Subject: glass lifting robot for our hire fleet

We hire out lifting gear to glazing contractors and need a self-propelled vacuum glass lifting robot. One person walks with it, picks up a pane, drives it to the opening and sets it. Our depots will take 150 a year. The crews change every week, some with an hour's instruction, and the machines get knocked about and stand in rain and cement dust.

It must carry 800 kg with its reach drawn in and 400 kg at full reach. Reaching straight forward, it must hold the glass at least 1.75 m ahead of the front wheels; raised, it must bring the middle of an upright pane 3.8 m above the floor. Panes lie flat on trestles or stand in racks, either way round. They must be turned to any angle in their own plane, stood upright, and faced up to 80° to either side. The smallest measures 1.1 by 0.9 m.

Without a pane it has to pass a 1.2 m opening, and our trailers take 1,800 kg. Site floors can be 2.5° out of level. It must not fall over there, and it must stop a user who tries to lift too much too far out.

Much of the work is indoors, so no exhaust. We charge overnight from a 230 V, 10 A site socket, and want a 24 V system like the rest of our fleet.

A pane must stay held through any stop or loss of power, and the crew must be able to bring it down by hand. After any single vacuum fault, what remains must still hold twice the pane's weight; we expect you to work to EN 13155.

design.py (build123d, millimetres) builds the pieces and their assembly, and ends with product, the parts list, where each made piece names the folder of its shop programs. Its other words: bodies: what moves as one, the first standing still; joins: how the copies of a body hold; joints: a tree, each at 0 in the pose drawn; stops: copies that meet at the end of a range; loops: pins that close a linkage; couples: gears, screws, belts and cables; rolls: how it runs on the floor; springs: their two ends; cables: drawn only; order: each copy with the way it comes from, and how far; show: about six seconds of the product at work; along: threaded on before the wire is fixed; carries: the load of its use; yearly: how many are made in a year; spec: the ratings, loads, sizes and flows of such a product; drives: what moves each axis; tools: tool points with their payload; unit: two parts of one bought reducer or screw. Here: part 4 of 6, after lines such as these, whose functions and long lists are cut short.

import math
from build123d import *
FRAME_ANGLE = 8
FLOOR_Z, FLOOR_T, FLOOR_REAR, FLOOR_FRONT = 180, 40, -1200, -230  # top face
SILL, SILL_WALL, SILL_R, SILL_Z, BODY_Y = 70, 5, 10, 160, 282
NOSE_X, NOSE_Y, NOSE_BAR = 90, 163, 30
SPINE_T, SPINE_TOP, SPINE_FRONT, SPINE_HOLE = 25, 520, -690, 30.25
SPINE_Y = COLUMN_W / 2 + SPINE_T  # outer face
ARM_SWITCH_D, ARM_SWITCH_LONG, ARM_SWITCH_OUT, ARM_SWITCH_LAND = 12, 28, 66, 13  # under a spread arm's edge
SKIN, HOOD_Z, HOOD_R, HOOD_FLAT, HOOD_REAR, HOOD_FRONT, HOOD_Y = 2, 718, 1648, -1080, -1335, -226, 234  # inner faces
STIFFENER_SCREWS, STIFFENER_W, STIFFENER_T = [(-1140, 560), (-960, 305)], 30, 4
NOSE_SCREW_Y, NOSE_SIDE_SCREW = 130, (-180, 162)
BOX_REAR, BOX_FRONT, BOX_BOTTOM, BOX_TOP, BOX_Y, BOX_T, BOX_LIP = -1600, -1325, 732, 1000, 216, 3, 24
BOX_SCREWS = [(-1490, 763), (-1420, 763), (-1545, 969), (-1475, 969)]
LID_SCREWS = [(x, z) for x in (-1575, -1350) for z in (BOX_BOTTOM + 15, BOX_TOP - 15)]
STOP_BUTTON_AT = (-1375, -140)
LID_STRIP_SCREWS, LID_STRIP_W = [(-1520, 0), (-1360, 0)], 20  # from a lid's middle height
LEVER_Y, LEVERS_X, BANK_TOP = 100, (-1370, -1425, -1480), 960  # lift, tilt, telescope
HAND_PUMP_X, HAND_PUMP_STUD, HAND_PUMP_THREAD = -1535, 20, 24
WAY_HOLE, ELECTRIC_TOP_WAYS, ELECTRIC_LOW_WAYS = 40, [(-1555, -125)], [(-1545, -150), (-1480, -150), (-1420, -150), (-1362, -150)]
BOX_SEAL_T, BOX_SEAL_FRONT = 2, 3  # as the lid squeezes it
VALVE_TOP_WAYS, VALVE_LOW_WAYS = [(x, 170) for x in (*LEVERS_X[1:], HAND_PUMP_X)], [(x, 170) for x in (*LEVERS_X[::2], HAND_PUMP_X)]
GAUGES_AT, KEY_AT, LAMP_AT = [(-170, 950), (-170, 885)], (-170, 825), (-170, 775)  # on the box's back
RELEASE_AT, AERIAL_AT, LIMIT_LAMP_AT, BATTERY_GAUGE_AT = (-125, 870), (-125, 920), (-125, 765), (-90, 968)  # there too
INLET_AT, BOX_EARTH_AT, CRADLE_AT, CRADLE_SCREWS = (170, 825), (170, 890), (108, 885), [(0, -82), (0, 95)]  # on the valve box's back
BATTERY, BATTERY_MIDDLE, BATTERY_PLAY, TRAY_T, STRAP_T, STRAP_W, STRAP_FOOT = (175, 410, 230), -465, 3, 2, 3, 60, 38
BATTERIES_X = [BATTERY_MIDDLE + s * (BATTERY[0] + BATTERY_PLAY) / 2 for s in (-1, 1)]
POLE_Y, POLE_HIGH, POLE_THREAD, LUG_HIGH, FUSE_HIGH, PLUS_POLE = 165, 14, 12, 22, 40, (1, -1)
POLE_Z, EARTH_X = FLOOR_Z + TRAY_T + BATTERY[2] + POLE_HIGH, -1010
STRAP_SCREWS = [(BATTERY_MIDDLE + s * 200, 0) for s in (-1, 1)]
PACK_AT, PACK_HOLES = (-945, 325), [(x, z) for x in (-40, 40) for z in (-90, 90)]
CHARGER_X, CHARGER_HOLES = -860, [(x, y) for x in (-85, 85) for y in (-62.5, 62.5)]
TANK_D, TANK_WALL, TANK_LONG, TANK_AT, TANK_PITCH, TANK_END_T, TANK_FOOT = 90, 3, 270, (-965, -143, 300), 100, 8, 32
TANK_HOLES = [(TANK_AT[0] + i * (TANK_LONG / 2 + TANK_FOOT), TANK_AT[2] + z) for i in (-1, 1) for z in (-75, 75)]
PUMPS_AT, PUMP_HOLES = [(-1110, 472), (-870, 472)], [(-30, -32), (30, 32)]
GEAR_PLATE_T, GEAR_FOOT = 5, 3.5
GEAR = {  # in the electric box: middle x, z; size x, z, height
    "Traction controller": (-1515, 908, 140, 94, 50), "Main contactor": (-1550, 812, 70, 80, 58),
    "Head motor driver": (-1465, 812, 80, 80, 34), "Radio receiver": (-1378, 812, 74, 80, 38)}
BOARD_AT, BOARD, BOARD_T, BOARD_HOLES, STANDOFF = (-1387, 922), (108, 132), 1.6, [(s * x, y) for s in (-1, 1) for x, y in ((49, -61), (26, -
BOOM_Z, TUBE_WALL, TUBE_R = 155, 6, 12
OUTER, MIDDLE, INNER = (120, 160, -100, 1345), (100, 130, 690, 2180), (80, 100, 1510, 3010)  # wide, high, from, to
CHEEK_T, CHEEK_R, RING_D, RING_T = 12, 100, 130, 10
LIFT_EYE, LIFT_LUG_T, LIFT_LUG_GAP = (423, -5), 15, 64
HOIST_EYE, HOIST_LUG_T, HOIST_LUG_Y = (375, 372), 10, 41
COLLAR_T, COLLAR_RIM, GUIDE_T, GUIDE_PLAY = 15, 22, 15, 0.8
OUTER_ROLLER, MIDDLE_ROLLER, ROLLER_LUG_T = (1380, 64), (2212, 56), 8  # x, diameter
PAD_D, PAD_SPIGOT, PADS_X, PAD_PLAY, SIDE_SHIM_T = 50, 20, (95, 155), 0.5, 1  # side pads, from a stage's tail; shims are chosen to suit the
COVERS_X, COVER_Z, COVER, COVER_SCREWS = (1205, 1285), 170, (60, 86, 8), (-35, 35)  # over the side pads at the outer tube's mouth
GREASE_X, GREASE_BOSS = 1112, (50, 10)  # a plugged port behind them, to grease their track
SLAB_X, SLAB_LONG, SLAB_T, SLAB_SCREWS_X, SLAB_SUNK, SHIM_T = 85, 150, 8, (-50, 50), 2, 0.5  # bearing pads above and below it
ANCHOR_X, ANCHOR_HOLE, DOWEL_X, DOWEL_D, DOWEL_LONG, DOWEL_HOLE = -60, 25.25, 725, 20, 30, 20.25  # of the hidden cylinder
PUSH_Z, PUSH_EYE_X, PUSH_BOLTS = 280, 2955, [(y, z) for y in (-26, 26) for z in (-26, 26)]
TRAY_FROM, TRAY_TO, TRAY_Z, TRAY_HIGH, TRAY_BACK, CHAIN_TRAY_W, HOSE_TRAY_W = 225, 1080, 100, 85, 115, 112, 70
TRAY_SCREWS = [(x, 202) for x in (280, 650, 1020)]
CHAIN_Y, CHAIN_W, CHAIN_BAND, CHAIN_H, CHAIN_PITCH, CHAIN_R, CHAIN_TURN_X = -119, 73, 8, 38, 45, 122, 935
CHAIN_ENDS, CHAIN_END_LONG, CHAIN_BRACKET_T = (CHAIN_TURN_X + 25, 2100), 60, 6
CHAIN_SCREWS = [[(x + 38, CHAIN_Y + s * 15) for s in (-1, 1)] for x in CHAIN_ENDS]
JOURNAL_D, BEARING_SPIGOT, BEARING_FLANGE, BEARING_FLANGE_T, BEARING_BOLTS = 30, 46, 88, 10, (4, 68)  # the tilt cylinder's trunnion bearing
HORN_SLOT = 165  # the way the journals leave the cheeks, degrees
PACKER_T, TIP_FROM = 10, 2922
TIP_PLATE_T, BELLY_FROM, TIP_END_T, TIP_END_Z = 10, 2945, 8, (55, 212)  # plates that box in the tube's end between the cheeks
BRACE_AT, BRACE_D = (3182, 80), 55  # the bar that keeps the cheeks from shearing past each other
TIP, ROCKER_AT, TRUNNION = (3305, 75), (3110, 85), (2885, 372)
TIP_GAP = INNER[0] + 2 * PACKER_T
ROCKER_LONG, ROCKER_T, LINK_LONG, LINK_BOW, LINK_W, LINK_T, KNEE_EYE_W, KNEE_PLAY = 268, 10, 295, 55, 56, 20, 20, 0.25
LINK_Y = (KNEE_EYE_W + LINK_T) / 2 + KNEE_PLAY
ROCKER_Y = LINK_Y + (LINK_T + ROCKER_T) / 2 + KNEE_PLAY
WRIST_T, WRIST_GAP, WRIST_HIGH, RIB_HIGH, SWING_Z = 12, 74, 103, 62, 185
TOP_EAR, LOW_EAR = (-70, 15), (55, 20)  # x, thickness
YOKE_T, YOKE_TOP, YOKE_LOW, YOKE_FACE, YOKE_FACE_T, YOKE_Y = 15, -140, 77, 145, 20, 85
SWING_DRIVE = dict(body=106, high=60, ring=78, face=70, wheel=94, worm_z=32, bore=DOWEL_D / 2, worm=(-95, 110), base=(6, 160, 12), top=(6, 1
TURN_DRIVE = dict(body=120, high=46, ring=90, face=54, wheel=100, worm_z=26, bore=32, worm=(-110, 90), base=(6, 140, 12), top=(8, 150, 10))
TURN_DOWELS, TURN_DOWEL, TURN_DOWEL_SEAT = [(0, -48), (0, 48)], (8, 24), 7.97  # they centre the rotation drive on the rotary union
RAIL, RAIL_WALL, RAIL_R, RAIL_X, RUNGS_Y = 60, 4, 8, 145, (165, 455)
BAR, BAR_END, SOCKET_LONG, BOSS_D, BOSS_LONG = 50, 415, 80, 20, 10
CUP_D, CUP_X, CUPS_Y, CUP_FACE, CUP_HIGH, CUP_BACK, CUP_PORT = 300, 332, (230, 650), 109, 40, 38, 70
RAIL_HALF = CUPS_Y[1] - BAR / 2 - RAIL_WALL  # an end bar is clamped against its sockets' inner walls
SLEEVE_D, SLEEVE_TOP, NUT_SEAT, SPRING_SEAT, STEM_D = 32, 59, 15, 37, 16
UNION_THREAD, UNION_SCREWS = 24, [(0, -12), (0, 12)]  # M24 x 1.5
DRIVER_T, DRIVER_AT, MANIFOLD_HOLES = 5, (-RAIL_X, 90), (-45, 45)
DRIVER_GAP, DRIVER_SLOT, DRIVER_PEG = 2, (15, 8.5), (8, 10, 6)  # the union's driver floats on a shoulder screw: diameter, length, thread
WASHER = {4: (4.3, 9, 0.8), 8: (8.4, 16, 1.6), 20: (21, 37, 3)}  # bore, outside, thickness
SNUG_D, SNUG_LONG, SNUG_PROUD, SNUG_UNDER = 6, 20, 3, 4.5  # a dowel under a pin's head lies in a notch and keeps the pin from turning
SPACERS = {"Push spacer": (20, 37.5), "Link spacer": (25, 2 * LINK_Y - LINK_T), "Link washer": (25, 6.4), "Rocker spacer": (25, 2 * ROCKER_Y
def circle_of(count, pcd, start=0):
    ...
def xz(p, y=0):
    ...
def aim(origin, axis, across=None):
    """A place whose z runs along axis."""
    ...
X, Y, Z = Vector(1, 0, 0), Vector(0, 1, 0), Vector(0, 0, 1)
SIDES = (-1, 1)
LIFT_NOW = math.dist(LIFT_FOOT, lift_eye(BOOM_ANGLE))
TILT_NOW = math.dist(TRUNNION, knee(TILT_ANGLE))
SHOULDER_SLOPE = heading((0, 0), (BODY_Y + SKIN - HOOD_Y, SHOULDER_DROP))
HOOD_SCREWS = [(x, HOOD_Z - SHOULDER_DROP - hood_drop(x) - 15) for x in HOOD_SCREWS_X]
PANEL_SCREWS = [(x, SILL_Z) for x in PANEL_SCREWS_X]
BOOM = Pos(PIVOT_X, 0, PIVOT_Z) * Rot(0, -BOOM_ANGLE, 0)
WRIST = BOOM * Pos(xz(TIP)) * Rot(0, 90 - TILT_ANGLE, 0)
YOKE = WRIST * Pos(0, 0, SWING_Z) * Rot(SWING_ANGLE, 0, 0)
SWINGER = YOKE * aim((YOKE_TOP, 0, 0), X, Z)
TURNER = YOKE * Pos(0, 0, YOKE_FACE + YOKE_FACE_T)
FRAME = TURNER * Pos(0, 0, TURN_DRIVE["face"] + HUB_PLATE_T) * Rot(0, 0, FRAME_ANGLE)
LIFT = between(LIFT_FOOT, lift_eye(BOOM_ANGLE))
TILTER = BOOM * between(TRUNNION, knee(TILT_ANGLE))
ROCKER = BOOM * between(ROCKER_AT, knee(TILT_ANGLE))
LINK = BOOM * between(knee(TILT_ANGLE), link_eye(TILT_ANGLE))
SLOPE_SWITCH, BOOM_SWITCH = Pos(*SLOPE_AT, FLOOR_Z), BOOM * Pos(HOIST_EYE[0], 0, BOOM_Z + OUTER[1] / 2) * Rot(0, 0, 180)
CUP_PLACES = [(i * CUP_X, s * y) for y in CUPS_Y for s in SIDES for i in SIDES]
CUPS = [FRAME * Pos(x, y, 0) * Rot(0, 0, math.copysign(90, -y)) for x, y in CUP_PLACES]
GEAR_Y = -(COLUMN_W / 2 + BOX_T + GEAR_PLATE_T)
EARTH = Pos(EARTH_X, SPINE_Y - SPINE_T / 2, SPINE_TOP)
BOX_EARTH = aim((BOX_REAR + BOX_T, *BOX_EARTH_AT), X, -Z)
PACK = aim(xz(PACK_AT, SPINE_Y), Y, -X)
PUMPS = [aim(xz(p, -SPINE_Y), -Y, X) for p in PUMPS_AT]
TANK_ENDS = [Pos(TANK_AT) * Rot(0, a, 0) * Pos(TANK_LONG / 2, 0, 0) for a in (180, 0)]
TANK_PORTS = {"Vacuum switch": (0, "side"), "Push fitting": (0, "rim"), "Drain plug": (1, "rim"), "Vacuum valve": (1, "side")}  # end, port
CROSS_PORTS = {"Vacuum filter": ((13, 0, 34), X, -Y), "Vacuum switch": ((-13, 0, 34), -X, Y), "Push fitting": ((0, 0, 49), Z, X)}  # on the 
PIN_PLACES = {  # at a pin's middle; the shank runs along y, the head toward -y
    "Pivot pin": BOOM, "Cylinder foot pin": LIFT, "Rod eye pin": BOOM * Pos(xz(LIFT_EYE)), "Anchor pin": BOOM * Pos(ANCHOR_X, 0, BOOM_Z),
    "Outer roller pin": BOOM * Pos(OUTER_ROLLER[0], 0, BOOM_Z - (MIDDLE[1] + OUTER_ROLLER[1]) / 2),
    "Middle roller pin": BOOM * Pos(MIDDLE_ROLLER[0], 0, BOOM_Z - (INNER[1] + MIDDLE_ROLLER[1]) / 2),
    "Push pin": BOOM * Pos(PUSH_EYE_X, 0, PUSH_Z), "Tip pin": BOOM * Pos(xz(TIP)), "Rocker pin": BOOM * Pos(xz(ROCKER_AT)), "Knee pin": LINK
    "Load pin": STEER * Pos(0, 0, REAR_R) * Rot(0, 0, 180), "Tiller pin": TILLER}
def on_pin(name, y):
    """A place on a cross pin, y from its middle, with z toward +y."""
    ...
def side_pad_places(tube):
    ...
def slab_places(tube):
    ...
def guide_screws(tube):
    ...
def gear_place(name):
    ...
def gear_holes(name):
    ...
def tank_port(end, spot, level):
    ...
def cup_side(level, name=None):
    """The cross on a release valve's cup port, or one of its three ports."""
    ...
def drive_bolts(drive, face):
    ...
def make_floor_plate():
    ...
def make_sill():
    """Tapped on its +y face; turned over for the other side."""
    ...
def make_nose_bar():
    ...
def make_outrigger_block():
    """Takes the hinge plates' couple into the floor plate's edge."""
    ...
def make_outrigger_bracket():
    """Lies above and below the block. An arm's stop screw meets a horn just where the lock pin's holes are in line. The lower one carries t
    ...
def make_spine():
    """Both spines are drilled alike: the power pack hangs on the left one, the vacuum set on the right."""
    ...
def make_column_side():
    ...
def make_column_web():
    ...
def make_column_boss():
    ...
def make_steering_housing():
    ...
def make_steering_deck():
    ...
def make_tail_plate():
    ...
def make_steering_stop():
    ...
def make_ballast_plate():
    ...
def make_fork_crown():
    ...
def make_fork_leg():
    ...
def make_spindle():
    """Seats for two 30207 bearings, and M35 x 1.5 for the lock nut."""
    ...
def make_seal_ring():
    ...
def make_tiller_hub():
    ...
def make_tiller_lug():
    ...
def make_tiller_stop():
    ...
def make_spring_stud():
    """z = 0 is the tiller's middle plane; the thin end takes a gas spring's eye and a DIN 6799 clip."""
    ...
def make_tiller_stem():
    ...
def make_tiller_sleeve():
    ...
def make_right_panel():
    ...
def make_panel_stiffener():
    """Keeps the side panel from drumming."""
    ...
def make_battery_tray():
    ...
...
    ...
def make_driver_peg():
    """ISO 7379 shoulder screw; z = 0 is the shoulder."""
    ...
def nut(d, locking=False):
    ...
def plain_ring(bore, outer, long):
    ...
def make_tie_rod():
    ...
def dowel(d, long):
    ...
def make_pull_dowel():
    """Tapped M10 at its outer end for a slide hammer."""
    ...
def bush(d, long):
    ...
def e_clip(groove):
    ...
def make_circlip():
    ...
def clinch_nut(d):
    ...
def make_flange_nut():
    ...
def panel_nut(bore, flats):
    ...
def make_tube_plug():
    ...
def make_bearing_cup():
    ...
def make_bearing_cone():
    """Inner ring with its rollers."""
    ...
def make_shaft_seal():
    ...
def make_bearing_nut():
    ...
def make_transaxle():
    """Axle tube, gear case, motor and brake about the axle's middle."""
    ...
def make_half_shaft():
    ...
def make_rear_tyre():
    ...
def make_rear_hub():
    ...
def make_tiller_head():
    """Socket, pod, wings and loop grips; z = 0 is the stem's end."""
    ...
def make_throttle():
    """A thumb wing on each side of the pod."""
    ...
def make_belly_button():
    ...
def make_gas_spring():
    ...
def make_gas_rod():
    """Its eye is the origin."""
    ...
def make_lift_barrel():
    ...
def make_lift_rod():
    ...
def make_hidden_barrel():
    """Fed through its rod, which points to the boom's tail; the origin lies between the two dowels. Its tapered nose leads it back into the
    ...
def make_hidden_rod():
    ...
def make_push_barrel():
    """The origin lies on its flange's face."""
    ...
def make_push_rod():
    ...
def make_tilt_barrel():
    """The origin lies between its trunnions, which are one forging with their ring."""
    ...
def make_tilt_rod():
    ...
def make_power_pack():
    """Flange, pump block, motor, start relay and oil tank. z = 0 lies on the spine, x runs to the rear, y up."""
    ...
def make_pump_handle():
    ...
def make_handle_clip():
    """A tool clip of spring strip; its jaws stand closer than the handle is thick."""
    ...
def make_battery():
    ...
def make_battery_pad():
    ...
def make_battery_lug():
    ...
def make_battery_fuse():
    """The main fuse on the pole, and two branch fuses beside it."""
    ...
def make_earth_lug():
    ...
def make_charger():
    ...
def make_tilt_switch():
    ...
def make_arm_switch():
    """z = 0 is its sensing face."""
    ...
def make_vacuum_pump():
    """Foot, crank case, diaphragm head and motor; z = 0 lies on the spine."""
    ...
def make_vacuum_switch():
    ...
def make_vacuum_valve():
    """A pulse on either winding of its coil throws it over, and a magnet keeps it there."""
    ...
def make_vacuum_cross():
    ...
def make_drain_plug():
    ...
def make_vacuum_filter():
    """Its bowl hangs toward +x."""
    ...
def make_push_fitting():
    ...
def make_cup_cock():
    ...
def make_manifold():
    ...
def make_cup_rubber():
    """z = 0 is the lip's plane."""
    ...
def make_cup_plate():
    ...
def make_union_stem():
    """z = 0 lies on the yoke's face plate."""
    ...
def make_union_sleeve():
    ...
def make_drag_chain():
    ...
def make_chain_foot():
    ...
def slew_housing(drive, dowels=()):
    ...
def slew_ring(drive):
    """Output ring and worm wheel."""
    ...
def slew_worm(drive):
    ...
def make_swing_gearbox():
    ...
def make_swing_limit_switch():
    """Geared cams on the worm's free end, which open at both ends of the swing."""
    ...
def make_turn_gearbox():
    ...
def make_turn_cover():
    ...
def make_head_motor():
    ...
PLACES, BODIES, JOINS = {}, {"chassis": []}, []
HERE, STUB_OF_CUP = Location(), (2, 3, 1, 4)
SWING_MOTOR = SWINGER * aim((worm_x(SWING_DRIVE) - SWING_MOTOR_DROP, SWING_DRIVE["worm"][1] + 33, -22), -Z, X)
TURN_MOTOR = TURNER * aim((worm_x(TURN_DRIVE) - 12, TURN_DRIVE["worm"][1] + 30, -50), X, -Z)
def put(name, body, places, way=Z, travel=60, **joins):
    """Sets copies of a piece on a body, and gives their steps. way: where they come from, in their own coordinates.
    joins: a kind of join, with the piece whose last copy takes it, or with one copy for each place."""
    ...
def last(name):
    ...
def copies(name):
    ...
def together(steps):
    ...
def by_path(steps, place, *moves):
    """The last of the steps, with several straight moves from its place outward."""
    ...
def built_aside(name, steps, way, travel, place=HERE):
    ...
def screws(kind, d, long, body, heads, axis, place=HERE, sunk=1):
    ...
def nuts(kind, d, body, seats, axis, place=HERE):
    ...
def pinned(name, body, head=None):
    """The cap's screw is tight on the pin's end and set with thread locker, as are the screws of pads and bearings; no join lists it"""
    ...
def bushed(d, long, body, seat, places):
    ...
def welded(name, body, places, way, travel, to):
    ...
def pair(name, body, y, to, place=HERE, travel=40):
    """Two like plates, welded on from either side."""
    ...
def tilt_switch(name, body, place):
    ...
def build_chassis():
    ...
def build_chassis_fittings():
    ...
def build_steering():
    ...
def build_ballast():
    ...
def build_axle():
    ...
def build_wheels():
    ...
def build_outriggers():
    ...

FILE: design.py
def build_boom():
    on = "boom"
    steps = put("Outer tube", on, BOOM) + pair("Pivot cheek", on, (OUTER[0] + CHEEK_T) / 2, "Outer tube", BOOM)
    steps += pair("Pivot ring", on, (OUTER[0] + RING_T) / 2 + CHEEK_T, copies("Pivot cheek"), BOOM)
    steps += pair("Lift lug", on, (LIFT_LUG_GAP + LIFT_LUG_T) / 2, "Outer tube", BOOM) + pair("Hoist lug", on, HOIST_LUG_Y, "Outer tube", BOOM)
    steps += welded("Boom end plate", on, BOOM * Pos(OUTER[2], 0, BOOM_Z), -X, 20, "Outer tube") + welded("Outer collar", on, BOOM * Pos(OUTER[3], 0, 0), X, 20, "Outer tube")
    steps += pair("Outer roller lug", on, (OUTER[0] + ROLLER_LUG_T) / 2, "Outer tube", BOOM)
    ports = [BOOM * aim((GREASE_X, s * OUTER[0] / 2, COVER_Z), s * Y) for s in SIDES]
    steps = built_aside("boom", steps + welded("Grease boss", on, ports, Z, 10, "Outer tube"), Z, 250, BOOM) + pinned("Pivot pin", on)
    for port in ports:
        steps += screws("Button screw", 8, 10, on, [(0, 0, GREASE_BOSS[1])], Z, port)
    return steps + tilt_switch("Boom switch", on, BOOM_SWITCH)


def build_lift_cylinder():
    steps = together(put("Lift barrel", "lift barrel", LIFT, -Z, 300) + put("Lift rod", "lift rod", LIFT * Pos(LIFT_NOW, 0, 0)))
    return steps + pinned("Cylinder foot pin", "chassis") + pinned("Rod eye pin", "boom")


def wear_pads(body, tube, name):
    steps = put("Side shim", body, side_pad_places(tube), Z, 10) + put("Side pad", body, [place * Pos(0, 0, SIDE_SHIM_T) for place in side_pad_places(tube)], Z, 10, press=name + " tube")
    for place in slab_places(tube):
        steps += put(name + " shim", body, place, Z, 10) + put(name + " pad", body, place * Pos(0, 0, SHIM_T), Z, 10)
        steps += screws("Sunk screw", 5, 12, body, [(x, 0, SHIM_T + SLAB_T - SLAB_SUNK) for x in SLAB_SCREWS_X], Z, place, sunk=SLAB_SUNK + 1)
    return steps


def mouth_pads():
    steps = []
    for cover in (BOOM * aim((x, s * OUTER[0] / 2, COVER_Z), s * Y, X) for s in SIDES for x in COVERS_X):
        steps += put("Mouth pad", "boom", cover * Pos(0, 0, PAD_PLAY - (OUTER[0] - MIDDLE[0]) / 2), Z, 15) + put("Side shim", "boom", cover * Pos(0, 0, -SIDE_SHIM_T), Z, 10)
        steps += put("Pad cover", "boom", cover, Z, 10) + screws("Button screw", 6, 12, "boom", [(0, y, COVER[2]) for y in COVER_SCREWS], Z, cover)
    return steps


def boom_mouth(body, name, tube):
    steps = put(name + " guide", body, BOOM * Pos(tube[3], 0, 0), Z, 160) + nuts("Washer", 8, body, [(tube[3] + GUIDE_T, *p) for p in guide_screws(tube)], X, BOOM)
    steps += screws("Cap screw", 8, 30, body, [(tube[3] + GUIDE_T + WASHER[8][2], *p) for p in guide_screws(tube)], X, BOOM)
    on, axle, half = name.lower() + " roller", PIN_PLACES[name + " roller pin"], tube[0] / 2 - 0.5
    roller = put(name + " roller", on, axle * aim((0, -half, 0), Y, X)) + bushed(20, 20, on, name + " roller", [axle * aim((0, s * half, 0), -s * Y) for s in SIDES])
    return steps + built_aside(on, roller, X, 70, BOOM) + pinned(name + " roller pin", body)


def build_middle_stage():
    on = "middle stage"
    steps = put("Middle tube", on, BOOM) + welded("Middle collar", on, BOOM * Pos(MIDDLE[3], 0, 0), X, 20, "Middle tube")
    steps += pair("Middle roller lug", on, (MIDDLE[0] + ROLLER_LUG_T) / 2, "Middle tube", BOOM) + welded("Chain bracket", on, BOOM * Pos(0, 0, BOOM_Z + MIDDLE[1] / 2), Z, 20, "Middle tube")
    steps += together(put("Hidden barrel", on, BOOM * Pos(DOWEL_X, 0, BOOM_Z), -X, 850) + put("Hidden rod", "boom", PIN_PLACES["Anchor pin"] * Rot(0, 0, 180)))
    steps += put("Pull dowel", on, [BOOM * aim((DOWEL_X, s * (MIDDLE[0] / 2 + 1 - DOWEL_LONG), BOOM_Z), s * Y) for s in SIDES], Z, 35, press="Hidden barrel")
    steps += wear_pads(on, MIDDLE, "Middle")
    return built_aside(on, steps, X, 1480, BOOM) + pinned("Anchor pin", "boom")


def build_inner_stage():
    on = "inner stage"
    steps = put("Inner tube", on, BOOM) + pair("Tip packer", on, (INNER[0] + PACKER_T) / 2, "Inner tube", BOOM)
    steps += welded("Tip top plate", on, BOOM * Pos(0, 0, BOOM_Z + INNER[1] / 2), Z, 20, "Inner tube") + welded("Tip belly plate", on, BOOM * Pos(0, 0, BOOM_Z - INNER[1] / 2 - TIP_PLATE_T), -Z, 20, "Inner tube")
    steps += welded("Tip end plate", on, BOOM * Pos(INNER[3], 0, 0), X, 20, "Inner tube") + pair("Tip cheek", on, (TIP_GAP + CHEEK_T) / 2, copies("Tip packer"), BOOM)
    steps += welded("Tip brace", on, BOOM * Pos(xz(BRACE_AT)), -Z, 80, "Tip cheek")
    JOINS.extend([[cheek, name + "-1", "weld"] for cheek in copies("Tip cheek") for name in ("Tip top plate", "Tip belly plate", "Tip end plate")] + [["Tip cheek-1", "Tip brace-1", "weld"]])
    steps = built_aside(on, steps + wear_pads(on, INNER, "Inner"), X, 720, BOOM) + boom_mouth("middle stage", "Middle", MIDDLE)
    pusher = put("Push barrel", "middle stage", BOOM * Pos(MIDDLE[3] - COLLAR_T, 0, PUSH_Z)) + put("Push rod", on, PIN_PLACES["Push pin"])
    steps += by_path(together(pusher), BOOM, -805.5 * X, 9 * Z, -10 * X, 110 * Z)
    steps += screws("Cap screw", 8, 25, "middle stage", [(MIDDLE[3], y, PUSH_Z + z) for y, z in PUSH_BOLTS], X, BOOM)
    return steps + together(put("Push spacer", on, [on_pin("Push pin", y) for y in (0.25 - TIP_GAP / 2, 12.25)], -Y, 120)) + pinned("Push pin", on) + boom_mouth("boom", "Outer", OUTER) + mouth_pads()


def build_wrist():
    on = "wrist"
    steps = put("Low ear", on, WRIST * Pos(LOW_EAR[0], 0, 0)) + welded("Wrist web", on, WRIST * Pos(0, 0, WRIST_HIGH - WRIST_T), -X, 20, "Low ear")
    steps += welded("Top ear", on, WRIST * Pos(TOP_EAR[0], 0, 0), -X, 20, "Wrist web") + pair("Wrist side", on, (WRIST_GAP + WRIST_T) / 2, "Low ear", WRIST)
    steps += welded("Wrist boss", on, on_pin("Tip pin", 0.3 - TIP_GAP / 2), Z, TIP_GAP + 5, "Wrist side")
    steps += welded("Wrist rib", on, WRIST * Pos(0, 0, WRIST_HIGH), Y, 90, "Wrist web")
    JOINS.extend(["Wrist rib-1", ear, "weld"] for ear in ("Top ear-1", "Low ear-1"))
    JOINS.extend([[side, other, "weld"] for side in copies("Wrist side") for other in ("Top ear-1", "Wrist web-1")] + [["Wrist side-1", "Wrist boss-1", "weld"]])
    steps += bushed(30, 30, on, "Wrist boss", [WRIST * aim((0, s * (TIP_GAP / 2 - 0.3), 0), -s * Y) for s in SIDES])
    steps += bushed(25, 20, on, "Low ear", WRIST * aim((sum(LOW_EAR), 0, SWING_Z), -X))
    return built_aside(on, steps, Z, 150, WRIST) + pinned("Tip pin", "inner stage")


def twin_lever(body, plate, tie, pin_name, place, y, long, t):
    """Two plates welded to a spacer on one of their pins, and then bushed."""
    steps = put(tie, body, on_pin(pin_name, t / 2 - y)) + pair(plate, body, y, tie, place)
    for s, seat in zip(SIDES, copies(plate)):
        steps += bushed(25, t, body, seat, [place * aim((x, s * (y + t / 2), 0), -s * Y) for x in (0, long)])
    return steps


def build_tilt_linkage():
    on, slot = "inner stage", BOOM * Pos(xz(TRUNNION)) * Rot(0, -HORN_SLOT, 0)
    steps = by_path(together(put("Tilt barrel", "tilt barrel", TILTER) + put("Tilt rod", "tilt rod", TILTER * Pos(TILT_NOW, 0, 0))), slot, 70 * X, -150 * Z)
    for seat in (slot * aim((0, s * (TIP_GAP / 2 + CHEEK_T), 0), s * Y, X) for s in SIDES):
        bearing = put("Trunnion bearing", on, seat) + bushed(JOURNAL_D, 20, on, "Trunnion bearing", seat * Pos(0, 0, 0.5 - CHEEK_T))
        steps += built_aside(last("Trunnion bearing").lower(), bearing, Z, 30, seat) + screws("Cap screw", 8, 20, on, [(*p, BEARING_FLANGE_T) for p in circle_of(*BEARING_BOLTS, 45)], Z, seat)
    steps += built_aside("link", twin_lever("link", "Curved link", "Link spacer", "Link pin", LINK, LINK_Y, LINK_LONG, LINK_T), Z, 120, LINK)
    steps += together(put("Link washer", "wrist", [on_pin("Link pin", y) for y in (0.1 - WRIST_GAP / 2, WRIST_GAP / 2 - 0.1 - SPACERS["Link washer"][1])], -X, 60)) + pinned("Link pin", "wrist")
    steps += built_aside("rocker", twin_lever("rocker", "Rocker", "Rocker spacer", "Rocker pin", ROCKER, ROCKER_Y, ROCKER_LONG, ROCKER_T), -X, 330, ROCKER)
    steps += together(put("Rocker washer", "inner stage", [on_pin("Rocker pin", y) for y in (0.25 - TIP_GAP / 2, TIP_GAP / 2 - 0.25 - SPACERS["Rocker washer"][1])], Y, 70))
    return steps + pinned("Rocker pin", "inner stage") + pinned("Knee pin", "rocker")


def slewing_drive(name, place, ring, motor, extra, way, travel):
    """One bought unit; ring: the body and the place of its output."""
    steps = put(name + " housing", "yoke", place, way, travel) + put(name + " ring", *ring) + put(name + " worm", name.lower() + " worm", place)
    return together(steps + put(name + " gearbox", "yoke", place) + put(name + " motor", "yoke", motor) + put(f"{name} {extra}", "yoke", place))


def build_yoke():
    on, ring = "yoke", WRIST * aim((YOKE_TOP, 0, SWING_Z), X, Z)
    steps = slewing_drive("Swing", SWINGER, ("wrist", ring), SWING_MOTOR, "limit switch", -Z, 40)
    steps += put("Pull dowel", "wrist", ring * Pos(0, 0, SWING_DRIVE["face"] + TOP_EAR[1] - DOWEL_LONG), Z, DOWEL_LONG + 5, press="Top ear")  # centres the drive on the swing pin's line
    for s in SIDES:
        heads = [(*p, SWING_DRIVE["face"] + TOP_EAR[1]) for p in drive_bolts(SWING_DRIVE, "top") if s * p[1] > 0]
        steps += by_path(screws("Cap screw", 12, 35, "wrist", heads, Z, ring), ring, 36 * Z, s * 120 * Y)
    yoke = put("Yoke face", on, YOKE * Pos(0, 0, YOKE_FACE)) + welded("Yoke top", on, YOKE * Pos(YOKE_TOP, 0, 0), -Z, 20, "Yoke face") + welded("Yoke bottom", on, YOKE * Pos(YOKE_LOW, 0, 0), -Z, 20, "Yoke face")
    yoke += together(put("Turn dowel", on, [TURNER * Pos(*p, -TURN_DOWEL[1] / 2) for p in TURN_DOWELS], Z, TURN_DOWEL[1], press="Yoke face"))
    yoke += slewing_drive("Turn", TURNER, ("frame", TURNER * Rot(0, 0, FRAME_ANGLE)), TURN_MOTOR, "cover", Z, 100)
    yoke += screws("Cap screw", 12, 35, on, [(*p, -YOKE_FACE_T) for p in drive_bolts(TURN_DRIVE, "base")], -Z, TURNER)
    yoke += together(put("Union stem", on, TURNER, Z, 90) + put("Union sleeve", "frame", TURNER * Rot(0, 0, FRAME_ANGLE)))
    steps += built_aside(on, yoke, Z, 260, YOKE) + put("Pull dowel", on, SWINGER * aim((0, 0, DOWEL_LONG - YOKE_T), -Z), Z, DOWEL_LONG + 5, press="Yoke top")
    return steps + screws("Cap screw", 12, 35, on, [(*p, -YOKE_T) for p in drive_bolts(SWING_DRIVE, "base")], -Z, SWINGER) + pinned("Swing pin", on)


def build_frame():
    on, middle = "frame", FRAME * Pos(0, 0, RAIL / 2)
    halves = [middle * Rot(0, 0, 180), middle]
    steps = put("Hub plate", on, FRAME) + welded("Frame rail", on, [middle * Pos(s * RAIL_X, 0, 0) for s in SIDES], Z, 20, "Hub plate")
    for name, y in zip(("Inner rung", "Outer rung"), RUNGS_Y):
        steps += welded(name, on, [half * Pos(0, y, 0) for half in halves], Z, RAIL + 5, "Frame rail")
        JOINS.extend([rung, "Frame rail-1", "weld"] for rung in copies(name))
    for half, rail in zip(halves, copies("Frame rail")):
        steps += welded("Cup stub", on, [half * Pos(0, s * CUPS_Y[0], 0) for s in SIDES], X, 20, rail)
    for half, rails in zip(halves, (copies("Frame rail")[::-1], copies("Frame rail"))):
        steps += welded("Bar socket", on, [half * Pos(s * RAIL_X, RAIL_HALF + RAIL / 2, 0) for s in SIDES], Y, 20, rails)
    steps += welded("Bolt boss", on, [half * aim((s * RAIL_X, RAIL_HALF + RAIL, 0), Y) for half in halves for s in SIDES], Z, 10, copies("Bar socket"))
    steps += put("Cup bar", on, [half * Pos(0, CUPS_Y[1], 0) for half in halves], X, 620)
    steps += together(put("Cup sleeve", on, CUPS, -Z, 70)) + together(put("Circlip", on, [cup * Pos(0, 0, (RAIL + BAR) / 2 + 0.15) for cup in CUPS], Z, 10))
    for half in halves:
        for s in SIDES:
            bolt = screws("Hex bolt", 10, 70, on, [(s * RAIL_X, CUPS_Y[1] - BAR / 2 + RAIL_WALL + 70, 0)], Y, half)
            bolt += put("Thin nut M10", on, half * aim((s * RAIL_X, RAIL_HALF + RAIL + BOSS_LONG, 0), Y), -Z, 75)
            steps += built_aside(last("Hex bolt M10x70").lower(), bolt, Y, 75, half)
        steps += put("Manifold", on, half * aim((0, RUNGS_Y[0] + RAIL / 2, 0), Y, X)) + screws("Cap screw", 4, 25, on, [(x, RUNGS_Y[0] + RAIL / 2 + 20, 0) for x in MANIFOLD_HOLES], Y, half)
    steps = built_aside(on, steps, Z, 100, FRAME) + screws("Cap screw", 10, 30, on, [(*p, 0) for p in drive_bolts(TURN_DRIVE, "top")], Z, FRAME)
    steps += put("Union driver", on, FRAME * Pos(0, 0, RAIL + DRIVER_GAP)) + screws("Button screw", 6, 12, on, [(*p, RAIL + DRIVER_GAP + DRIVER_T) for p in UNION_SCREWS], Z, FRAME)
    steps += put("Driver peg", on, FRAME * Pos(*DRIVER_AT, RAIL), Z, 25)
    tubes = [f"Cup stub-{k}" for k in STUB_OF_CUP] + [f"Cup bar-{k}" for k in (1, 1, 2, 2)]
    return steps + put("Tube plug", on, [middle * aim((math.copysign(BAR_END, x), y, 0), math.copysign(1, x) * X, Y) for x, y in CUP_PLACES], Z, 20, press=tubes)


def build_cups():
    steps = together(put("Cup spring", "frame", [cup * Pos(0, 0, SPRING_SEAT) for cup in CUPS], Z, 30))
    for k, cup in enumerate(CUPS, 1):
        on, face = f"cup {k}", cup * Pos(0, 0, CUP_FACE)
        unit = put("Cup plate", on, face) + put("Cup rubber", on, face, Z, 10, glue="Cup plate")  # vulcanised on as sold
        unit += put("Cup cock", on, face * aim((CUP_PORT, 0, -CUP_BACK), -Z, X), Z, 12)
        steps += built_aside(on, unit, Z, 100, cup) + put("Flange nut M12", on, cup * aim((0, 0, NUT_SEAT), -Z), Z, 20)
    return steps


def build_trays():
    steps = []
    for s, name in zip(SIDES, ("Chain tray", "Hose tray")):
        steps += put(name, "boom", BOOM, s * Y, 20) + screws("Button screw", 6, 8, "boom", [xz(p, s * (OUTER[0] / 2 + SKIN)) for p in TRAY_SCREWS], s * Y, BOOM)
    steps += together(put("Chain foot", "boom", BOOM * Pos(0, CHAIN_Y, 0), Z, 120) + put("Drag chain", "middle stage", BOOM * Pos(0, CHAIN_Y, 0)))
    steps += screws("Button screw", 6, 16, "boom", [(*p, TRAY_Z) for p in CHAIN_SCREWS[0]], -Z, BOOM) + nuts("Lock nut", 6, "boom", [(*p, TRAY_Z + SKIN + 4) for p in CHAIN_SCREWS[0]], Z, BOOM)
    return steps + screws("Button screw", 6, 10, "middle stage", [(*p, BOOM_Z + MIDDLE[1] / 2 + CHAIN_BRACKET_T + 4) for p in CHAIN_SCREWS[1]], Z, BOOM)

def build_power_plant():
    on = "chassis"
    steps = put("Battery tray", on, Pos(0, 0, FLOOR_Z)) + put("Battery", on, [Pos(x, 0, FLOOR_Z + TRAY_T) for x in BATTERIES_X], Z, BATTERY[2] + 20)
    strap = put("Battery strap", on, Pos(0, 0, FLOOR_Z + TRAY_T)) + put("Battery pad", on, Pos(BATTERY_MIDDLE, 0, FLOOR_Z + TRAY_T + BATTERY[2]), -Z, BATTERY[2], glue="Battery strap")
    steps += built_aside("battery strap", strap, Z, BATTERY[2] + 20) + screws("Cap screw", 8, 20, on, [(*p, FLOOR_Z + TRAY_T + STRAP_T) for p in STRAP_SCREWS], Z, sunk=SPINE_TOP - FLOOR_Z)
    for k, s in ((k, s) for k in range(2) for s in SIDES):
        steps += put("Battery fuse" if (k, s) == PLUS_POLE else "Battery lug", on, Pos(BATTERIES_X[k], s * POLE_Y, POLE_Z), Z, 15)
    steps += put("Earth lug", on, EARTH, Z, 10) + screws("Cap screw", 6, 12, on, [(0, 0, 1)], Z, EARTH)
    steps += put("Power pack", on, PACK, Z, 60) + screws("Cap screw", 8, 25, on, [(*p, 10) for p in PACK_HOLES], Z, PACK)
    steps += put("Charger", on, Pos(CHARGER_X, 0, SPINE_TOP)) + screws("Cap screw", 6, 12, on, [(CHARGER_X + x, y, SPINE_TOP + 3) for x, y in CHARGER_HOLES], Z)
    tank = put("Tank end", on, TANK_ENDS[0]) + welded("Tank tube", on, [Pos(TANK_AT) * Pos(0, 0, s * TANK_PITCH / 2) for s in SIDES], X, 20, "Tank end")
    tank += welded("Tank end", on, TANK_ENDS[1], X, 20, "Tank tube")
    JOINS.append(["Tank end-2", "Tank tube-1", "weld"])
    steps += built_aside("vacuum tanks", tank, -Y, 60) + screws("Cap screw", 8, 20, on, [xz(p, -SPINE_Y - TANK_END_T) for p in TANK_HOLES], -Y)
    for name, (end, spot) in TANK_PORTS.items():
        steps += together(put(name, on, [tank_port(end, spot, s) for s in SIDES], Z, 12))
    steps += together(put("Vacuum cross", on, [cup_side(s) for s in SIDES], Z, 12))
    for name in CROSS_PORTS:
        steps += together(put(name, on, [cup_side(s, name) for s in SIDES], Z, 12))
    for pump in PUMPS:
        steps += put("Vacuum pump", on, pump, Z, 30) + screws("Cap screw", 6, 12, on, [(*p, 3) for p in PUMP_HOLES], Z, pump)
    return steps


def ways(gland, top, low):
    """Sealed glands in the roof; open grommets in the floor, which also drain it."""
    steps = put("Grommet", "chassis", [aim((*p, BOX_BOTTOM), -Z) for p in low], Z, 8) + put(gland, "chassis", [Pos(*p, BOX_TOP) for p in top], Z, 15)
    return steps + put("Gland nut", "chassis", [aim((*p, BOX_TOP - BOX_T), -Z, X) for p in top], Z, 12)


def box_with_nuts(name, s):
    return put(name, "chassis", HERE) + together(put("Lid nut", "chassis", [aim(xz(p, s * (BOX_Y - BOX_T)), -s * Y) for p in LID_SCREWS], Z, 30, press=name))


def panel_mounted(name, nut_name, places):
    return together(put(name, "chassis", places, Z, 50)) + together(put(nut_name, "chassis", [place * aim((0, 0, -BOX_T), -Z, X) for place in places], Z, 45))


def build_boxes():
    on, board = "chassis", aim((BOARD_AT[0], GEAR_Y - STANDOFF, BOARD_AT[1]), -Y, X)
    gear = put("Gear plate", on, Pos(0, GEAR_Y + GEAR_PLATE_T / 2, 0))
    for name in GEAR:
        gear += put(name, on, gear_place(name), Z, 20) + screws("Cap screw", 4, 8, on, [(*p, GEAR_FOOT) for p in gear_holes(name)], Z, gear_place(name))
    gear += together(put("Standoff", on, [board * Pos(*p, -STANDOFF) for p in BOARD_HOLES], Z, 10)) + put("Relay board", on, board, Z, 10)
    gear += screws("Cap screw", 3, 6, on, [(*p, BOARD_T) for p in BOARD_HOLES], Z, board)
    electric = box_with_nuts("Electric box", -1) + built_aside("gear plate", gear, X, 290) + ways("Lead gland", ELECTRIC_TOP_WAYS, ELECTRIC_LOW_WAYS)
    cradle = aim((BOX_REAR, *CRADLE_AT), -X, -Y)
    valves = box_with_nuts("Valve box", 1) + together(put("Lid nut", on, [cradle * aim((*p, -BOX_T), -Z) for p in CRADLE_SCREWS], Z, 10, press="Valve box"))
    valves += put("Valve bank", on, HERE, X, 290) + ways("Hose gland", VALVE_TOP_WAYS, VALVE_LOW_WAYS)
    steps = []
    for s, name, box in zip(SIDES, ("electric box", "valve box"), (electric, valves)):
        steps += built_aside(name, box, s * Y, 40) + screws("Cap screw", 8, 16, on, [xz(p, -s * GEAR_Y) for p in BOX_SCREWS], s * Y)
    steps += put("Pump socket", on, Pos(HAND_PUMP_X, LEVER_Y, BANK_TOP), Z, 70)
    steps += together(put("Valve lever", on, [Pos(x, LEVER_Y, BANK_TOP) for x in LEVERS_X], Z, 60)) + panel_mounted("Stop button", "Panel nut", [Pos(*STOP_BUTTON_AT, BOX_TOP)])
    for name, nut_name, spots in (("Key switch", "Panel nut", [KEY_AT]), ("Alarm lamp", "Panel nut", [LAMP_AT]), ("Release switch", "Panel nut", [RELEASE_AT]),
                                  ("Limit lamp", "Panel nut", [LIMIT_LAMP_AT]), ("Battery gauge", "Panel nut", [BATTERY_GAUGE_AT]),
                                  ("Aerial", "Panel nut", [AERIAL_AT]), ("Mains inlet", "Panel nut", [INLET_AT]), ("Gauge", "Gauge nut", GAUGES_AT)):
        steps += panel_mounted(name, nut_name, [aim((BOX_REAR, *p), -X, Z) for p in spots])
    steps += screws("Button screw", 6, 12, on, [(0, 0, -BOX_T)], -Z, BOX_EARTH) + put("Earth lug", on, BOX_EARTH, Z, 15) + nuts("Lock nut", 6, on, [(0, 0, 1)], Z, BOX_EARTH)
    steps += together(put("Cradle", on, cradle, Z, 15) + put("Transmitter", on, cradle)) + screws("Button screw", 5, 10, on, [(*p, 3) for p in CRADLE_SCREWS], Z, cradle)
    for s in SIDES:
        place = Pos(0, 0, (BOX_TOP + BOX_BOTTOM) / 2) * Rot(90 - 90 * s, 0, 0)
        lid = put("Box lid", on, place) + put("Lid seal", on, place, -Y - X, 10, glue="Box lid")
        lid += put("Lid stiffener", on, place * Pos(0, BOX_Y + BOX_SEAL_T - STIFFENER_T / 2, 0), -Y, 10) + screws("Button screw", 5, 8, on, [xz(p, BOX_Y + BOX_SEAL_T + SKIN) for p in LID_STRIP_SCREWS], Y, place)
        steps += built_aside(last("Box lid").lower(), lid, Y, 180, place) + screws("Button screw", 5, 10, on, [xz(p, s * (BOX_Y + BOX_SEAL_T + SKIN)) for p in LID_SCREWS], s * Y)
    return steps


def build_covers():
    on, steps = "chassis", []
    for s, name in zip(SIDES, ("Right panel", "Left panel")):
        panel = put(name, on, HERE) + together(put("Clinch nut", on, [aim(xz(p, s * BODY_Y), -s * Y) for p in HOOD_SCREWS], Z, 5, press=name))
        panel += put("Panel stiffener", on, Pos(0, s * (BODY_Y - STIFFENER_T / 2), 0), -s * Y, 10) + screws("Button screw", 5, 8, on, [xz(p, s * (BODY_Y + SKIN)) for p in STIFFENER_SCREWS], s * Y)
        steps += by_path(built_aside(name.lower(), panel, Z, 0), HERE, s * Y + 85 * Z, s * 200 * Y) + screws("Button screw", 5, 8, on, [xz(p, s * (BODY_Y + SKIN)) for p in PANEL_SCREWS], s * Y)
    nose, hood = put("Nose top", on, HERE), put("Hood top", on, HERE)
    for s, side in zip(SIDES, ("Right", "Left")):
        nose += welded(side + " nose side", on, Pos(0, s * (NOSE_Y + SKIN / 2), 0), s * Y, 10, "Nose top")
        hood += welded(side + " shoulder", on, Pos(0, s * HOOD_Y, HOOD_Z) * Rot(-s * SHOULDER_SLOPE, 0, 0), s * Y, 10, "Hood top")
        hood += welded("Hood lip", on, Pos(0, s * (BODY_Y + 1.5 * SKIN), 0), s * Y, 10, side + " shoulder")
    steps += built_aside("nose", nose, Z, 300) + screws("Button screw", 6, 12, on, [(NOSE_X + SKIN, s * NOSE_SCREW_Y, FLOOR_Z + NOSE_BAR / 2) for s in SIDES], X)
    steps += built_aside("hood", hood + welded("Hood front", on, Pos(HOOD_FRONT, 0, 0), X, 10, "Hood top"), X + 0.01 * Z, 1150)
    for s in SIDES:
        steps += screws("Button screw", 6, 12, on, [xz(NOSE_SIDE_SCREW, s * (NOSE_Y + SKIN))], s * Y) + screws("Button screw", 6, 10, on, [xz(p, s * (BODY_Y + 2 * SKIN)) for p in HOOD_SCREWS], s * Y)
    return steps


ORDER = [step for build in (build_chassis, build_chassis_fittings, build_steering, build_ballast, build_axle, build_boom, build_lift_cylinder, build_middle_stage, build_inner_stage, build_wrist, build_tilt_linkage,
                            build_yoke, build_frame, build_cups, build_trays, build_power_plant, build_covers, build_boxes, build_wheels, build_outriggers) for step in build()]


if __name__ == "__main__":
    assembly = Compound(children=[
        PLACES["Floor plate"][0] * make_floor_plate(),  # Floor plate-1
        *[place * piece for piece in [make_outrigger_block()] for place in PLACES["Outrigger block"]],  # Outrigger block
        *[place * piece for piece in [make_sill()] for place in PLACES["Sill"]],  # Sill
        *[place * piece for piece in [make_outrigger_bracket()] for place in PLACES["Outrigger bracket"]],  # Outrigger bracket
        PLACES["Nose bar"][0] * make_nose_bar(),  # Nose bar-1
        *[place * piece for piece in [make_spine()] for place in PLACES["Spine"]],  # Spine
        *[place * piece for piece in [make_column_side()] for place in PLACES["Column side"]],  # Column side
        *[place * piece for piece in [make_column_web()] for place in PLACES["Column web"]],  # Column web
        PLACES["Column boss"][0] * make_column_boss(),  # Column boss-1
        PLACES["Steering deck"][0] * make_steering_deck(),  # Steering deck-1
        PLACES["Steering housing"][0] * make_steering_housing(),  # Steering housing-1
        PLACES["Tail plate"][0] * make_tail_plate(),  # Tail plate-1
        *[place * piece for piece in [make_steering_stop()] for place in PLACES["Steering stop"]],  # Steering stop
        *[place * piece for piece in [bush(40, 40)] for place in PLACES["Bush 40x40"]],  # Bush 40x40
        PLACES["Slope switch"][0] * make_tilt_switch(),  # Slope switch-1
        *[place * piece for piece in [make_arm_switch()] for place in PLACES["Arm switch"]],  # Arm switch
        *[place * piece for piece in [panel_nut(ARM_SWITCH_D, 17)] for place in PLACES["Switch nut"]],  # Switch nut
        *[place * piece for piece in [make_handle_clip()] for place in PLACES["Handle clip"]],  # Handle clip
        *[place * piece for piece in [plain_ring(*WASHER[4])] for place in PLACES["Washer M4"]],  # Washer M4
        *[place * piece for piece in [cap_screw(4, 6)] for place in PLACES["Cap screw M4x6"]],  # Cap screw M4x6
        PLACES["Pump handle"][0] * make_pump_handle(),  # Pump handle-1
        *[place * piece for piece in [make_bearing_cup()] for place in PLACES["Bearing cup"]],  # Bearing cup
        *[place * piece for piece in [make_bearing_cone()] for place in PLACES["Bearing cone"]],  # Bearing cone
        *[place * piece for piece in [make_shaft_seal()] for place in PLACES["Shaft seal"]],  # Shaft seal
        PLACES["Fork crown"][0] * make_fork_crown(),  # Fork crown-1
        PLACES["Spindle"][0] * make_spindle(),  # Spindle-1
        *[place * piece for piece in [make_fork_leg()] for place in PLACES["Fork leg"]],  # Fork leg
        PLACES["Rear hub"][0] * make_rear_hub(),  # Rear hub-1
        PLACES["Rear tyre"][0] * make_rear_tyre(),  # Rear tyre-1
        PLACES["Load pin"][0] * make_load_pin(),  # Load pin-1
        *[place * piece for piece in [make_pin_cap_25()] for place in PLACES["Pin cap 25"]],  # Pin cap 25
        *[place * piece for piece in [button_screw(8, 16)] for place in PLACES["Button screw M8x16"]],  # Button screw M8x16
        PLACES["Seal ring"][0] * make_seal_ring(),  # Seal ring-1
        PLACES["Bearing nut"][0] * make_bearing_nut(),  # Bearing nut-1
        PLACES["Tiller hub"][0] * make_tiller_hub(),  # Tiller hub-1
        *[place * piece for piece in [make_tiller_lug()] for place in PLACES["Tiller lug"]],  # Tiller lug
        PLACES["Tiller stop"][0] * make_tiller_stop(),  # Tiller stop-1
        *[place * piece for piece in [make_spring_stud()] for place in PLACES["Spring stud"]],  # Spring stud
        PLACES["Cap screw M10x75"][0] * cap_screw(10, 75),  # Cap screw M10x75-1
        PLACES["Lock nut M10"][0] * nut(10, locking=True),  # Lock nut M10-1
        PLACES["Tiller stem"][0] * make_tiller_stem(),  # Tiller stem-1
        PLACES["Tiller sleeve"][0] * make_tiller_sleeve(),  # Tiller sleeve-1
        PLACES["Tiller pin"][0] * make_tiller_pin(),  # Tiller pin-1
        PLACES["Tiller clip"][0] * e_clip(9),  # Tiller clip-1
        PLACES["Gas spring"][0] * make_gas_spring(),  # Gas spring-1
        PLACES["Gas rod"][0] * make_gas_rod(),  # Gas rod-1
        *[place * piece for piece in [e_clip(6)] for place in PLACES["Stud clip"]],  # Stud clip
        PLACES["Tiller head"][0] * make_tiller_head(),  # Tiller head-1
        PLACES["Belly button"][0] * make_belly_button(),  # Belly button-1
        PLACES["Throttle"][0] * make_throttle(),  # Throttle-1
        PLACES["Cap screw M8x60"][0] * cap_screw(8, 60),  # Cap screw M8x60-1
        PLACES["Lock nut M8"][0] * nut(8, locking=True),  # Lock nut M8-1
        *[place * piece for piece in [make_ballast_plate()] for place in PLACES["Ballast plate"]],  # Ballast plate
        *[place * piece for piece in [make_tie_rod()] for place in PLACES["Tie rod"]],  # Tie rod
        *[place * piece for piece in [plain_ring(*WASHER[20])] for place in PLACES["Washer M20"]],  # Washer M20
        *[place * piece for piece in [nut(20)] for place in PLACES["Nut M20"]],  # Nut M20
        PLACES["Transaxle"][0] * make_transaxle(),  # Transaxle-1
        *[place * piece for piece in [make_half_shaft()] for place in PLACES["Half shaft"]],  # Half shaft
        *[place * piece for piece in [hex_bolt(12, 55)] for place in PLACES["Hex bolt M12x55"]],  # Hex bolt M12x55
        PLACES["Outer tube"][0] * make_outer_tube(),  # Outer tube-1
        *[place * piece for piece in [make_pivot_cheek()] for place in PLACES["Pivot cheek"]],  # Pivot cheek
        *[place * piece for piece in [make_pivot_ring()] for place in PLACES["Pivot ring"]],  # Pivot ring
        *[place * piece for piece in [make_lift_lug()] for place in PLACES["Lift lug"]],  # Lift lug
        *[place * piece for piece in [make_hoist_lug()] for place in PLACES["Hoist lug"]],  # Hoist lug
        PLACES["Boom end plate"][0] * make_boom_end_plate(),  # Boom end plate-1
        PLACES["Outer collar"][0] * make_outer_collar(),  # Outer collar-1
        *[place * piece for piece in [make_outer_roller_lug()] for place in PLACES["Outer roller lug"]],  # Outer roller lug
        *[place * piece for piece in [make_grease_boss()] for place in PLACES["Grease boss"]],  # Grease boss
        *[place * piece for piece in [button_screw(8, 10)] for place in PLACES["Button screw M8x10"]],  # Button screw M8x10
        PLACES["Boom switch"][0] * make_tilt_switch(),  # Boom switch-1
        PLACES["Pivot pin"][0] * make_pivot_pin(),  # Pivot pin-1
        *[place * piece for piece in [dowel(SNUG_D, SNUG_LONG)] for place in PLACES["Snug"]],  # Snug
        PLACES["Pin cap 40"][0] * make_pin_cap_40(),  # Pin cap 40-1
        PLACES["Lift barrel"][0] * make_lift_barrel(),  # Lift barrel-1
        PLACES["Lift rod"][0] * make_lift_rod(),  # Lift rod-1
        PLACES["Cylinder foot pin"][0] * make_cylinder_foot_pin(),  # Cylinder foot pin-1
        *[place * piece for piece in [make_pin_cap_30()] for place in PLACES["Pin cap 30"]],  # Pin cap 30
        PLACES["Rod eye pin"][0] * make_rod_eye_pin(),  # Rod eye pin-1
        PLACES["Middle tube"][0] * make_middle_tube(),  # Middle tube-1
        PLACES["Middle collar"][0] * make_middle_collar(),  # Middle collar-1
        *[place * piece for piece in [make_middle_roller_lug()] for place in PLACES["Middle roller lug"]],  # Middle roller lug
        PLACES["Chain bracket"][0] * make_chain_bracket(),  # Chain bracket-1
        PLACES["Hidden barrel"][0] * make_hidden_barrel(),  # Hidden barrel-1
        PLACES["Hidden rod"][0] * make_hidden_rod(),  # Hidden rod-1
        *[place * piece for piece in [make_pull_dowel()] for place in PLACES["Pull dowel"]],  # Pull dowel
        *[place * piece for piece in [make_side_shim()] for place in PLACES["Side shim"]],  # Side shim
        *[place * piece for piece in [make_side_pad()] for place in PLACES["Side pad"]],  # Side pad
        *[place * piece for piece in [make_middle_shim()] for place in PLACES["Middle shim"]],  # Middle shim
        *[place * piece for piece in [make_middle_pad()] for place in PLACES["Middle pad"]],  # Middle pad
        *[place * piece for piece in [sunk_screw(5, 12)] for place in PLACES["Sunk screw M5x12"]],  # Sunk screw M5x12
        PLACES["Anchor pin"][0] * make_anchor_pin(),  # Anchor pin-1
        PLACES["Inner tube"][0] * make_inner_tube(),  # Inner tube-1
        *[place * piece for piece in [make_tip_packer()] for place in PLACES["Tip packer"]],  # Tip packer
        PLACES["Tip top plate"][0] * make_tip_top_plate(),  # Tip top plate-1
        PLACES["Tip belly plate"][0] * make_tip_belly_plate(),  # Tip belly plate-1
        PLACES["Tip end plate"][0] * make_tip_end_plate(),  # Tip end plate-1
        *[place * piece for piece in [make_tip_cheek()] for place in PLACES["Tip cheek"]],  # Tip cheek
        PLACES["Tip brace"][0] * make_tip_brace(),  # Tip brace-1
        *[place * piece for piece in [make_inner_shim()] for place in PLACES["Inner shim"]],  # Inner shim
        *[place * piece for piece in [make_inner_pad()] for place in PLACES["Inner pad"]],  # Inner pad
        PLACES["Middle guide"][0] * make_middle_guide(),  # Middle guide-1
        *[place * piece for piece in [plain_ring(*WASHER[8])] for place in PLACES["Washer M8"]],  # Washer M8
        *[place * piece for piece in [cap_screw(8, 30)] for place in PLACES["Cap screw M8x30"]],  # Cap screw M8x30
        PLACES["Middle roller"][0] * make_middle_roller(),  # Middle roller-1
        *[place * piece for piece in [bush(20, 20)] for place in PLACES["Bush 20x20"]],  # Bush 20x20
        PLACES["Middle roller pin"][0] * make_middle_roller_pin(),  # Middle roller pin-1
        *[place * piece for piece in [make_pin_cap_20()] for place in PLACES["Pin cap 20"]],  # Pin cap 20
        PLACES["Push barrel"][0] * make_push_barrel(),  # Push barrel-1
        PLACES["Push rod"][0] * make_push_rod(),  # Push rod-1
        *[place * piece for piece in [cap_screw(8, 25)] for place in PLACES["Cap screw M8x25"]],  # Cap screw M8x25
        *[place * piece for piece in [make_push_spacer()] for place in PLACES["Push spacer"]],  # Push spacer
        PLACES["Push pin"][0] * make_push_pin(),  # Push pin-1
        PLACES["Outer guide"][0] * make_outer_guide(),  # Outer guide-1
        PLACES["Outer roller"][0] * make_outer_roller(),  # Outer roller-1
        PLACES["Outer roller pin"][0] * make_outer_roller_pin(),  # Outer roller pin-1
        *[place * piece for piece in [make_mouth_pad()] for place in PLACES["Mouth pad"]],  # Mouth pad
        *[place * piece for piece in [make_pad_cover()] for place in PLACES["Pad cover"]],  # Pad cover
        *[place * piece for piece in [button_screw(6, 12)] for place in PLACES["Button screw M6x12"]],  # Button screw M6x12
        PLACES["Low ear"][0] * make_low_ear(),  # Low ear-1
        PLACES["Wrist web"][0] * make_wrist_web(),  # Wrist web-1
        PLACES["Top ear"][0] * make_top_ear(),  # Top ear-1
        *[place * piece for piece in [make_wrist_side()] for place in PLACES["Wrist side"]],  # Wrist side
        PLACES["Wrist boss"][0] * make_wrist_boss(),  # Wrist boss-1
        PLACES["Wrist rib"][0] * make_wrist_rib(),  # Wrist rib-1
        *[place * piece for piece in [bush(30, 30)] for place in PLACES["Bush 30x30"]],  # Bush 30x30
        *[place * piece for piece in [bush(25, 20)] for place in PLACES["Bush 25x20"]],  # Bush 25x20
        PLACES["Tip pin"][0] * make_tip_pin(),  # Tip pin-1
        PLACES["Tilt barrel"][0] * make_tilt_barrel(),  # Tilt barrel-1
        PLACES["Tilt rod"][0] * make_tilt_rod(),  # Tilt rod-1
        *[place * piece for piece in [make_trunnion_bearing()] for place in PLACES["Trunnion bearing"]],  # Trunnion bearing
        *[place * piece for piece in [bush(30, 20)] for place in PLACES["Bush 30x20"]],  # Bush 30x20
        *[place * piece for piece in [cap_screw(8, 20)] for place in PLACES["Cap screw M8x20"]],  # Cap screw M8x20
        PLACES["Link spacer"][0] * make_link_spacer(),  # Link spacer-1
        *[place * piece for piece in [make_curved_link()] for place in PLACES["Curved link"]],  # Curved link
        *[place * piece for piece in [make_link_washer()] for place in PLACES["Link washer"]],  # Link washer
        PLACES["Link pin"][0] * make_link_pin(),  # Link pin-1
        PLACES["Rocker spacer"][0] * make_rocker_spacer(),  # Rocker spacer-1
        *[place * piece for piece in [make_rocker()] for place in PLACES["Rocker"]],  # Rocker
        *[place * piece for piece in [bush(25, 10)] for place in PLACES["Bush 25x10"]],  # Bush 25x10
        *[place * piece for piece in [make_rocker_washer()] for place in PLACES["Rocker washer"]],  # Rocker washer
        PLACES["Rocker pin"][0] * make_rocker_pin(),  # Rocker pin-1
        PLACES["Knee pin"][0] * make_knee_pin(),  # Knee pin-1
        PLACES["Swing housing"][0] * slew_housing(SWING_DRIVE),  # Swing housing-1
        PLACES["Swing ring"][0] * slew_ring(SWING_DRIVE),  # Swing ring-1
        PLACES["Swing worm"][0] * slew_worm(SWING_DRIVE),  # Swing worm-1
        PLACES["Swing gearbox"][0] * make_swing_gearbox(),  # Swing gearbox-1
        PLACES["Swing motor"][0] * make_head_motor(),  # Swing motor-1
        PLACES["Swing limit switch"][0] * make_swing_limit_switch(),  # Swing limit switch-1
        *[place * piece for piece in [cap_screw(12, 35)] for place in PLACES["Cap screw M12x35"]],  # Cap screw M12x35
        PLACES["Yoke face"][0] * make_yoke_face(),  # Yoke face-1
        PLACES["Yoke top"][0] * make_yoke_top(),  # Yoke top-1
        PLACES["Yoke bottom"][0] * make_yoke_bottom(),  # Yoke bottom-1
        *[place * piece for piece in [dowel(*TURN_DOWEL)] for place in PLACES["Turn dowel"]],  # Turn dowel
        PLACES["Turn housing"][0] * slew_housing(TURN_DRIVE, TURN_DOWELS),  # Turn housing-1
        PLACES["Turn ring"][0] * slew_ring(TURN_DRIVE),  # Turn ring-1
        PLACES["Turn worm"][0] * slew_worm(TURN_DRIVE),  # Turn worm-1
        PLACES["Turn gearbox"][0] * make_turn_gearbox(),  # Turn gearbox-1
        PLACES["Turn motor"][0] * make_head_motor(),  # Turn motor-1
        PLACES["Turn cover"][0] * make_turn_cover(),  # Turn cover-1
        PLACES["Union stem"][0] * make_union_stem(),  # Union stem-1
        PLACES["Union sleeve"][0] * make_union_sleeve(),  # Union sleeve-1
        PLACES["Swing pin"][0] * make_swing_pin(),  # Swing pin-1
        PLACES["Hub plate"][0] * make_hub_plate(),  # Hub plate-1
        *[place * piece for piece in [make_frame_rail()] for place in PLACES["Frame rail"]],  # Frame rail
        *[place * piece for piece in [make_inner_rung()] for place in PLACES["Inner rung"]],  # Inner rung
        *[place * piece for piece in [make_outer_rung()] for place in PLACES["Outer rung"]],  # Outer rung
        *[place * piece for piece in [make_cup_stub()] for place in PLACES["Cup stub"]],  # Cup stub
        *[place * piece for piece in [make_bar_socket()] for place in PLACES["Bar socket"]],  # Bar socket
        *[place * piece for piece in [make_bolt_boss()] for place in PLACES["Bolt boss"]],  # Bolt boss
        *[place * piece for piece in [make_cup_bar()] for place in PLACES["Cup bar"]],  # Cup bar
        *[place * piece for piece in [make_cup_sleeve()] for place in PLACES["Cup sleeve"]],  # Cup sleeve
        *[place * piece for piece in [make_circlip()] for place in PLACES["Circlip"]],  # Circlip
        *[place * piece for piece in [hex_bolt(10, 70)] for place in PLACES["Hex bolt M10x70"]],  # Hex bolt M10x70
        *[place * piece for piece in [panel_nut(10, 16)] for place in PLACES["Thin nut M10"]],  # Thin nut M10
        *[place * piece for piece in [make_manifold()] for place in PLACES["Manifold"]],  # Manifold
        *[place * piece for piece in [cap_screw(4, 25)] for place in PLACES["Cap screw M4x25"]],  # Cap screw M4x25
        *[place * piece for piece in [cap_screw(10, 30)] for place in PLACES["Cap screw M10x30"]],  # Cap screw M10x30
        PLACES["Union driver"][0] * make_union_driver(),  # Union driver-1
        PLACES["Driver peg"][0] * make_driver_peg(),  # Driver peg-1
        *[place * piece for piece in [make_tube_plug()] for place in PLACES["Tube plug"]],  # Tube plug
        *[place * piece for piece in [make_cup_spring()] for place in PLACES["Cup spring"]],  # Cup spring
        *[place * piece for piece in [make_cup_plate()] for place in PLACES["Cup plate"]],  # Cup plate
        *[place * piece for piece in [make_cup_rubber()] for place in PLACES["Cup rubber"]],  # Cup rubber
        *[place * piece for piece in [make_cup_cock()] for place in PLACES["Cup cock"]],  # Cup cock
        *[place * piece for piece in [make_flange_nut()] for place in PLACES["Flange nut M12"]],  # Flange nut M12
        PLACES["Chain tray"][0] * make_chain_tray(),  # Chain tray-1
        *[place * piece for piece in [button_screw(6, 8)] for place in PLACES["Button screw M6x8"]],  # Button screw M6x8
        PLACES["Hose tray"][0] * make_hose_tray(),  # Hose tray-1
        PLACES["Chain foot"][0] * make_chain_foot(),  # Chain foot-1
        PLACES["Drag chain"][0] * make_drag_chain(),  # Drag chain-1
        *[place * piece for piece in [button_screw(6, 16)] for place in PLACES["Button screw M6x16"]],  # Button screw M6x16
        *[place * piece for piece in [nut(6, locking=True)] for place in PLACES["Lock nut M6"]],  # Lock nut M6
        *[place * piece for piece in [button_screw(6, 10)] for place in PLACES["Button screw M6x10"]],  # Button screw M6x10
        PLACES["Battery tray"][0] * make_battery_tray(),  # Battery tray-1
        *[place * piece for piece in [make_battery()] for place in PLACES["Battery"]],  # Battery
        PLACES["Battery strap"][0] * make_battery_strap(),  # Battery strap-1
        PLACES["Battery pad"][0] * make_battery_pad(),  # Battery pad-1
        *[place * piece for piece in [make_battery_lug()] for place in PLACES["Battery lug"]],  # Battery lug
        PLACES["Battery fuse"][0] * make_battery_fuse(),  # Battery fuse-1
        *[place * piece for piece in [make_earth_lug()] for place in PLACES["Earth lug"]],  # Earth lug
        *[place * piece for piece in [cap_screw(6, 12)] for place in PLACES["Cap screw M6x12"]],  # Cap screw M6x12
        PLACES["Power pack"][0] * make_power_pack(),  # Power pack-1
        PLACES["Charger"][0] * make_charger(),  # Charger-1
        *[place * piece for piece in [make_tank_end()] for place in PLACES["Tank end"]],  # Tank end
        *[place * piece for piece in [make_tank_tube()] for place in PLACES["Tank tube"]],  # Tank tube
        *[place * piece for piece in [make_vacuum_switch()] for place in PLACES["Vacuum switch"]],  # Vacuum switch
        *[place * piece for piece in [make_push_fitting()] for place in PLACES["Push fitting"]],  # Push fitting

        *[place * piece for piece in [make_drain_plug()] for place in PLACES["Drain plug"]],  # Drain plug
        *[place * piece for piece in [make_vacuum_valve()] for place in PLACES["Vacuum valve"]],  # Vacuum valve
        *[place * piece for piece in [make_vacuum_cross()] for place in PLACES["Vacuum cross"]],  # Vacuum cross
        *[place * piece for piece in [make_vacuum_filter()] for place in PLACES["Vacuum filter"]],  # Vacuum filter
        *[place * piece for piece in [make_vacuum_pump()] for place in PLACES["Vacuum pump"]],  # Vacuum pump
        PLACES["Right panel"][0] * make_right_panel(),  # Right panel-1
        *[place * piece for piece in [clinch_nut(6)] for place in PLACES["Clinch nut"]],  # Clinch nut
        *[place * piece for piece in [make_panel_stiffener()] for place in PLACES["Panel stiffener"]],  # Panel stiffener
        *[place * piece for piece in [button_screw(5, 8)] for place in PLACES["Button screw M5x8"]],  # Button screw M5x8
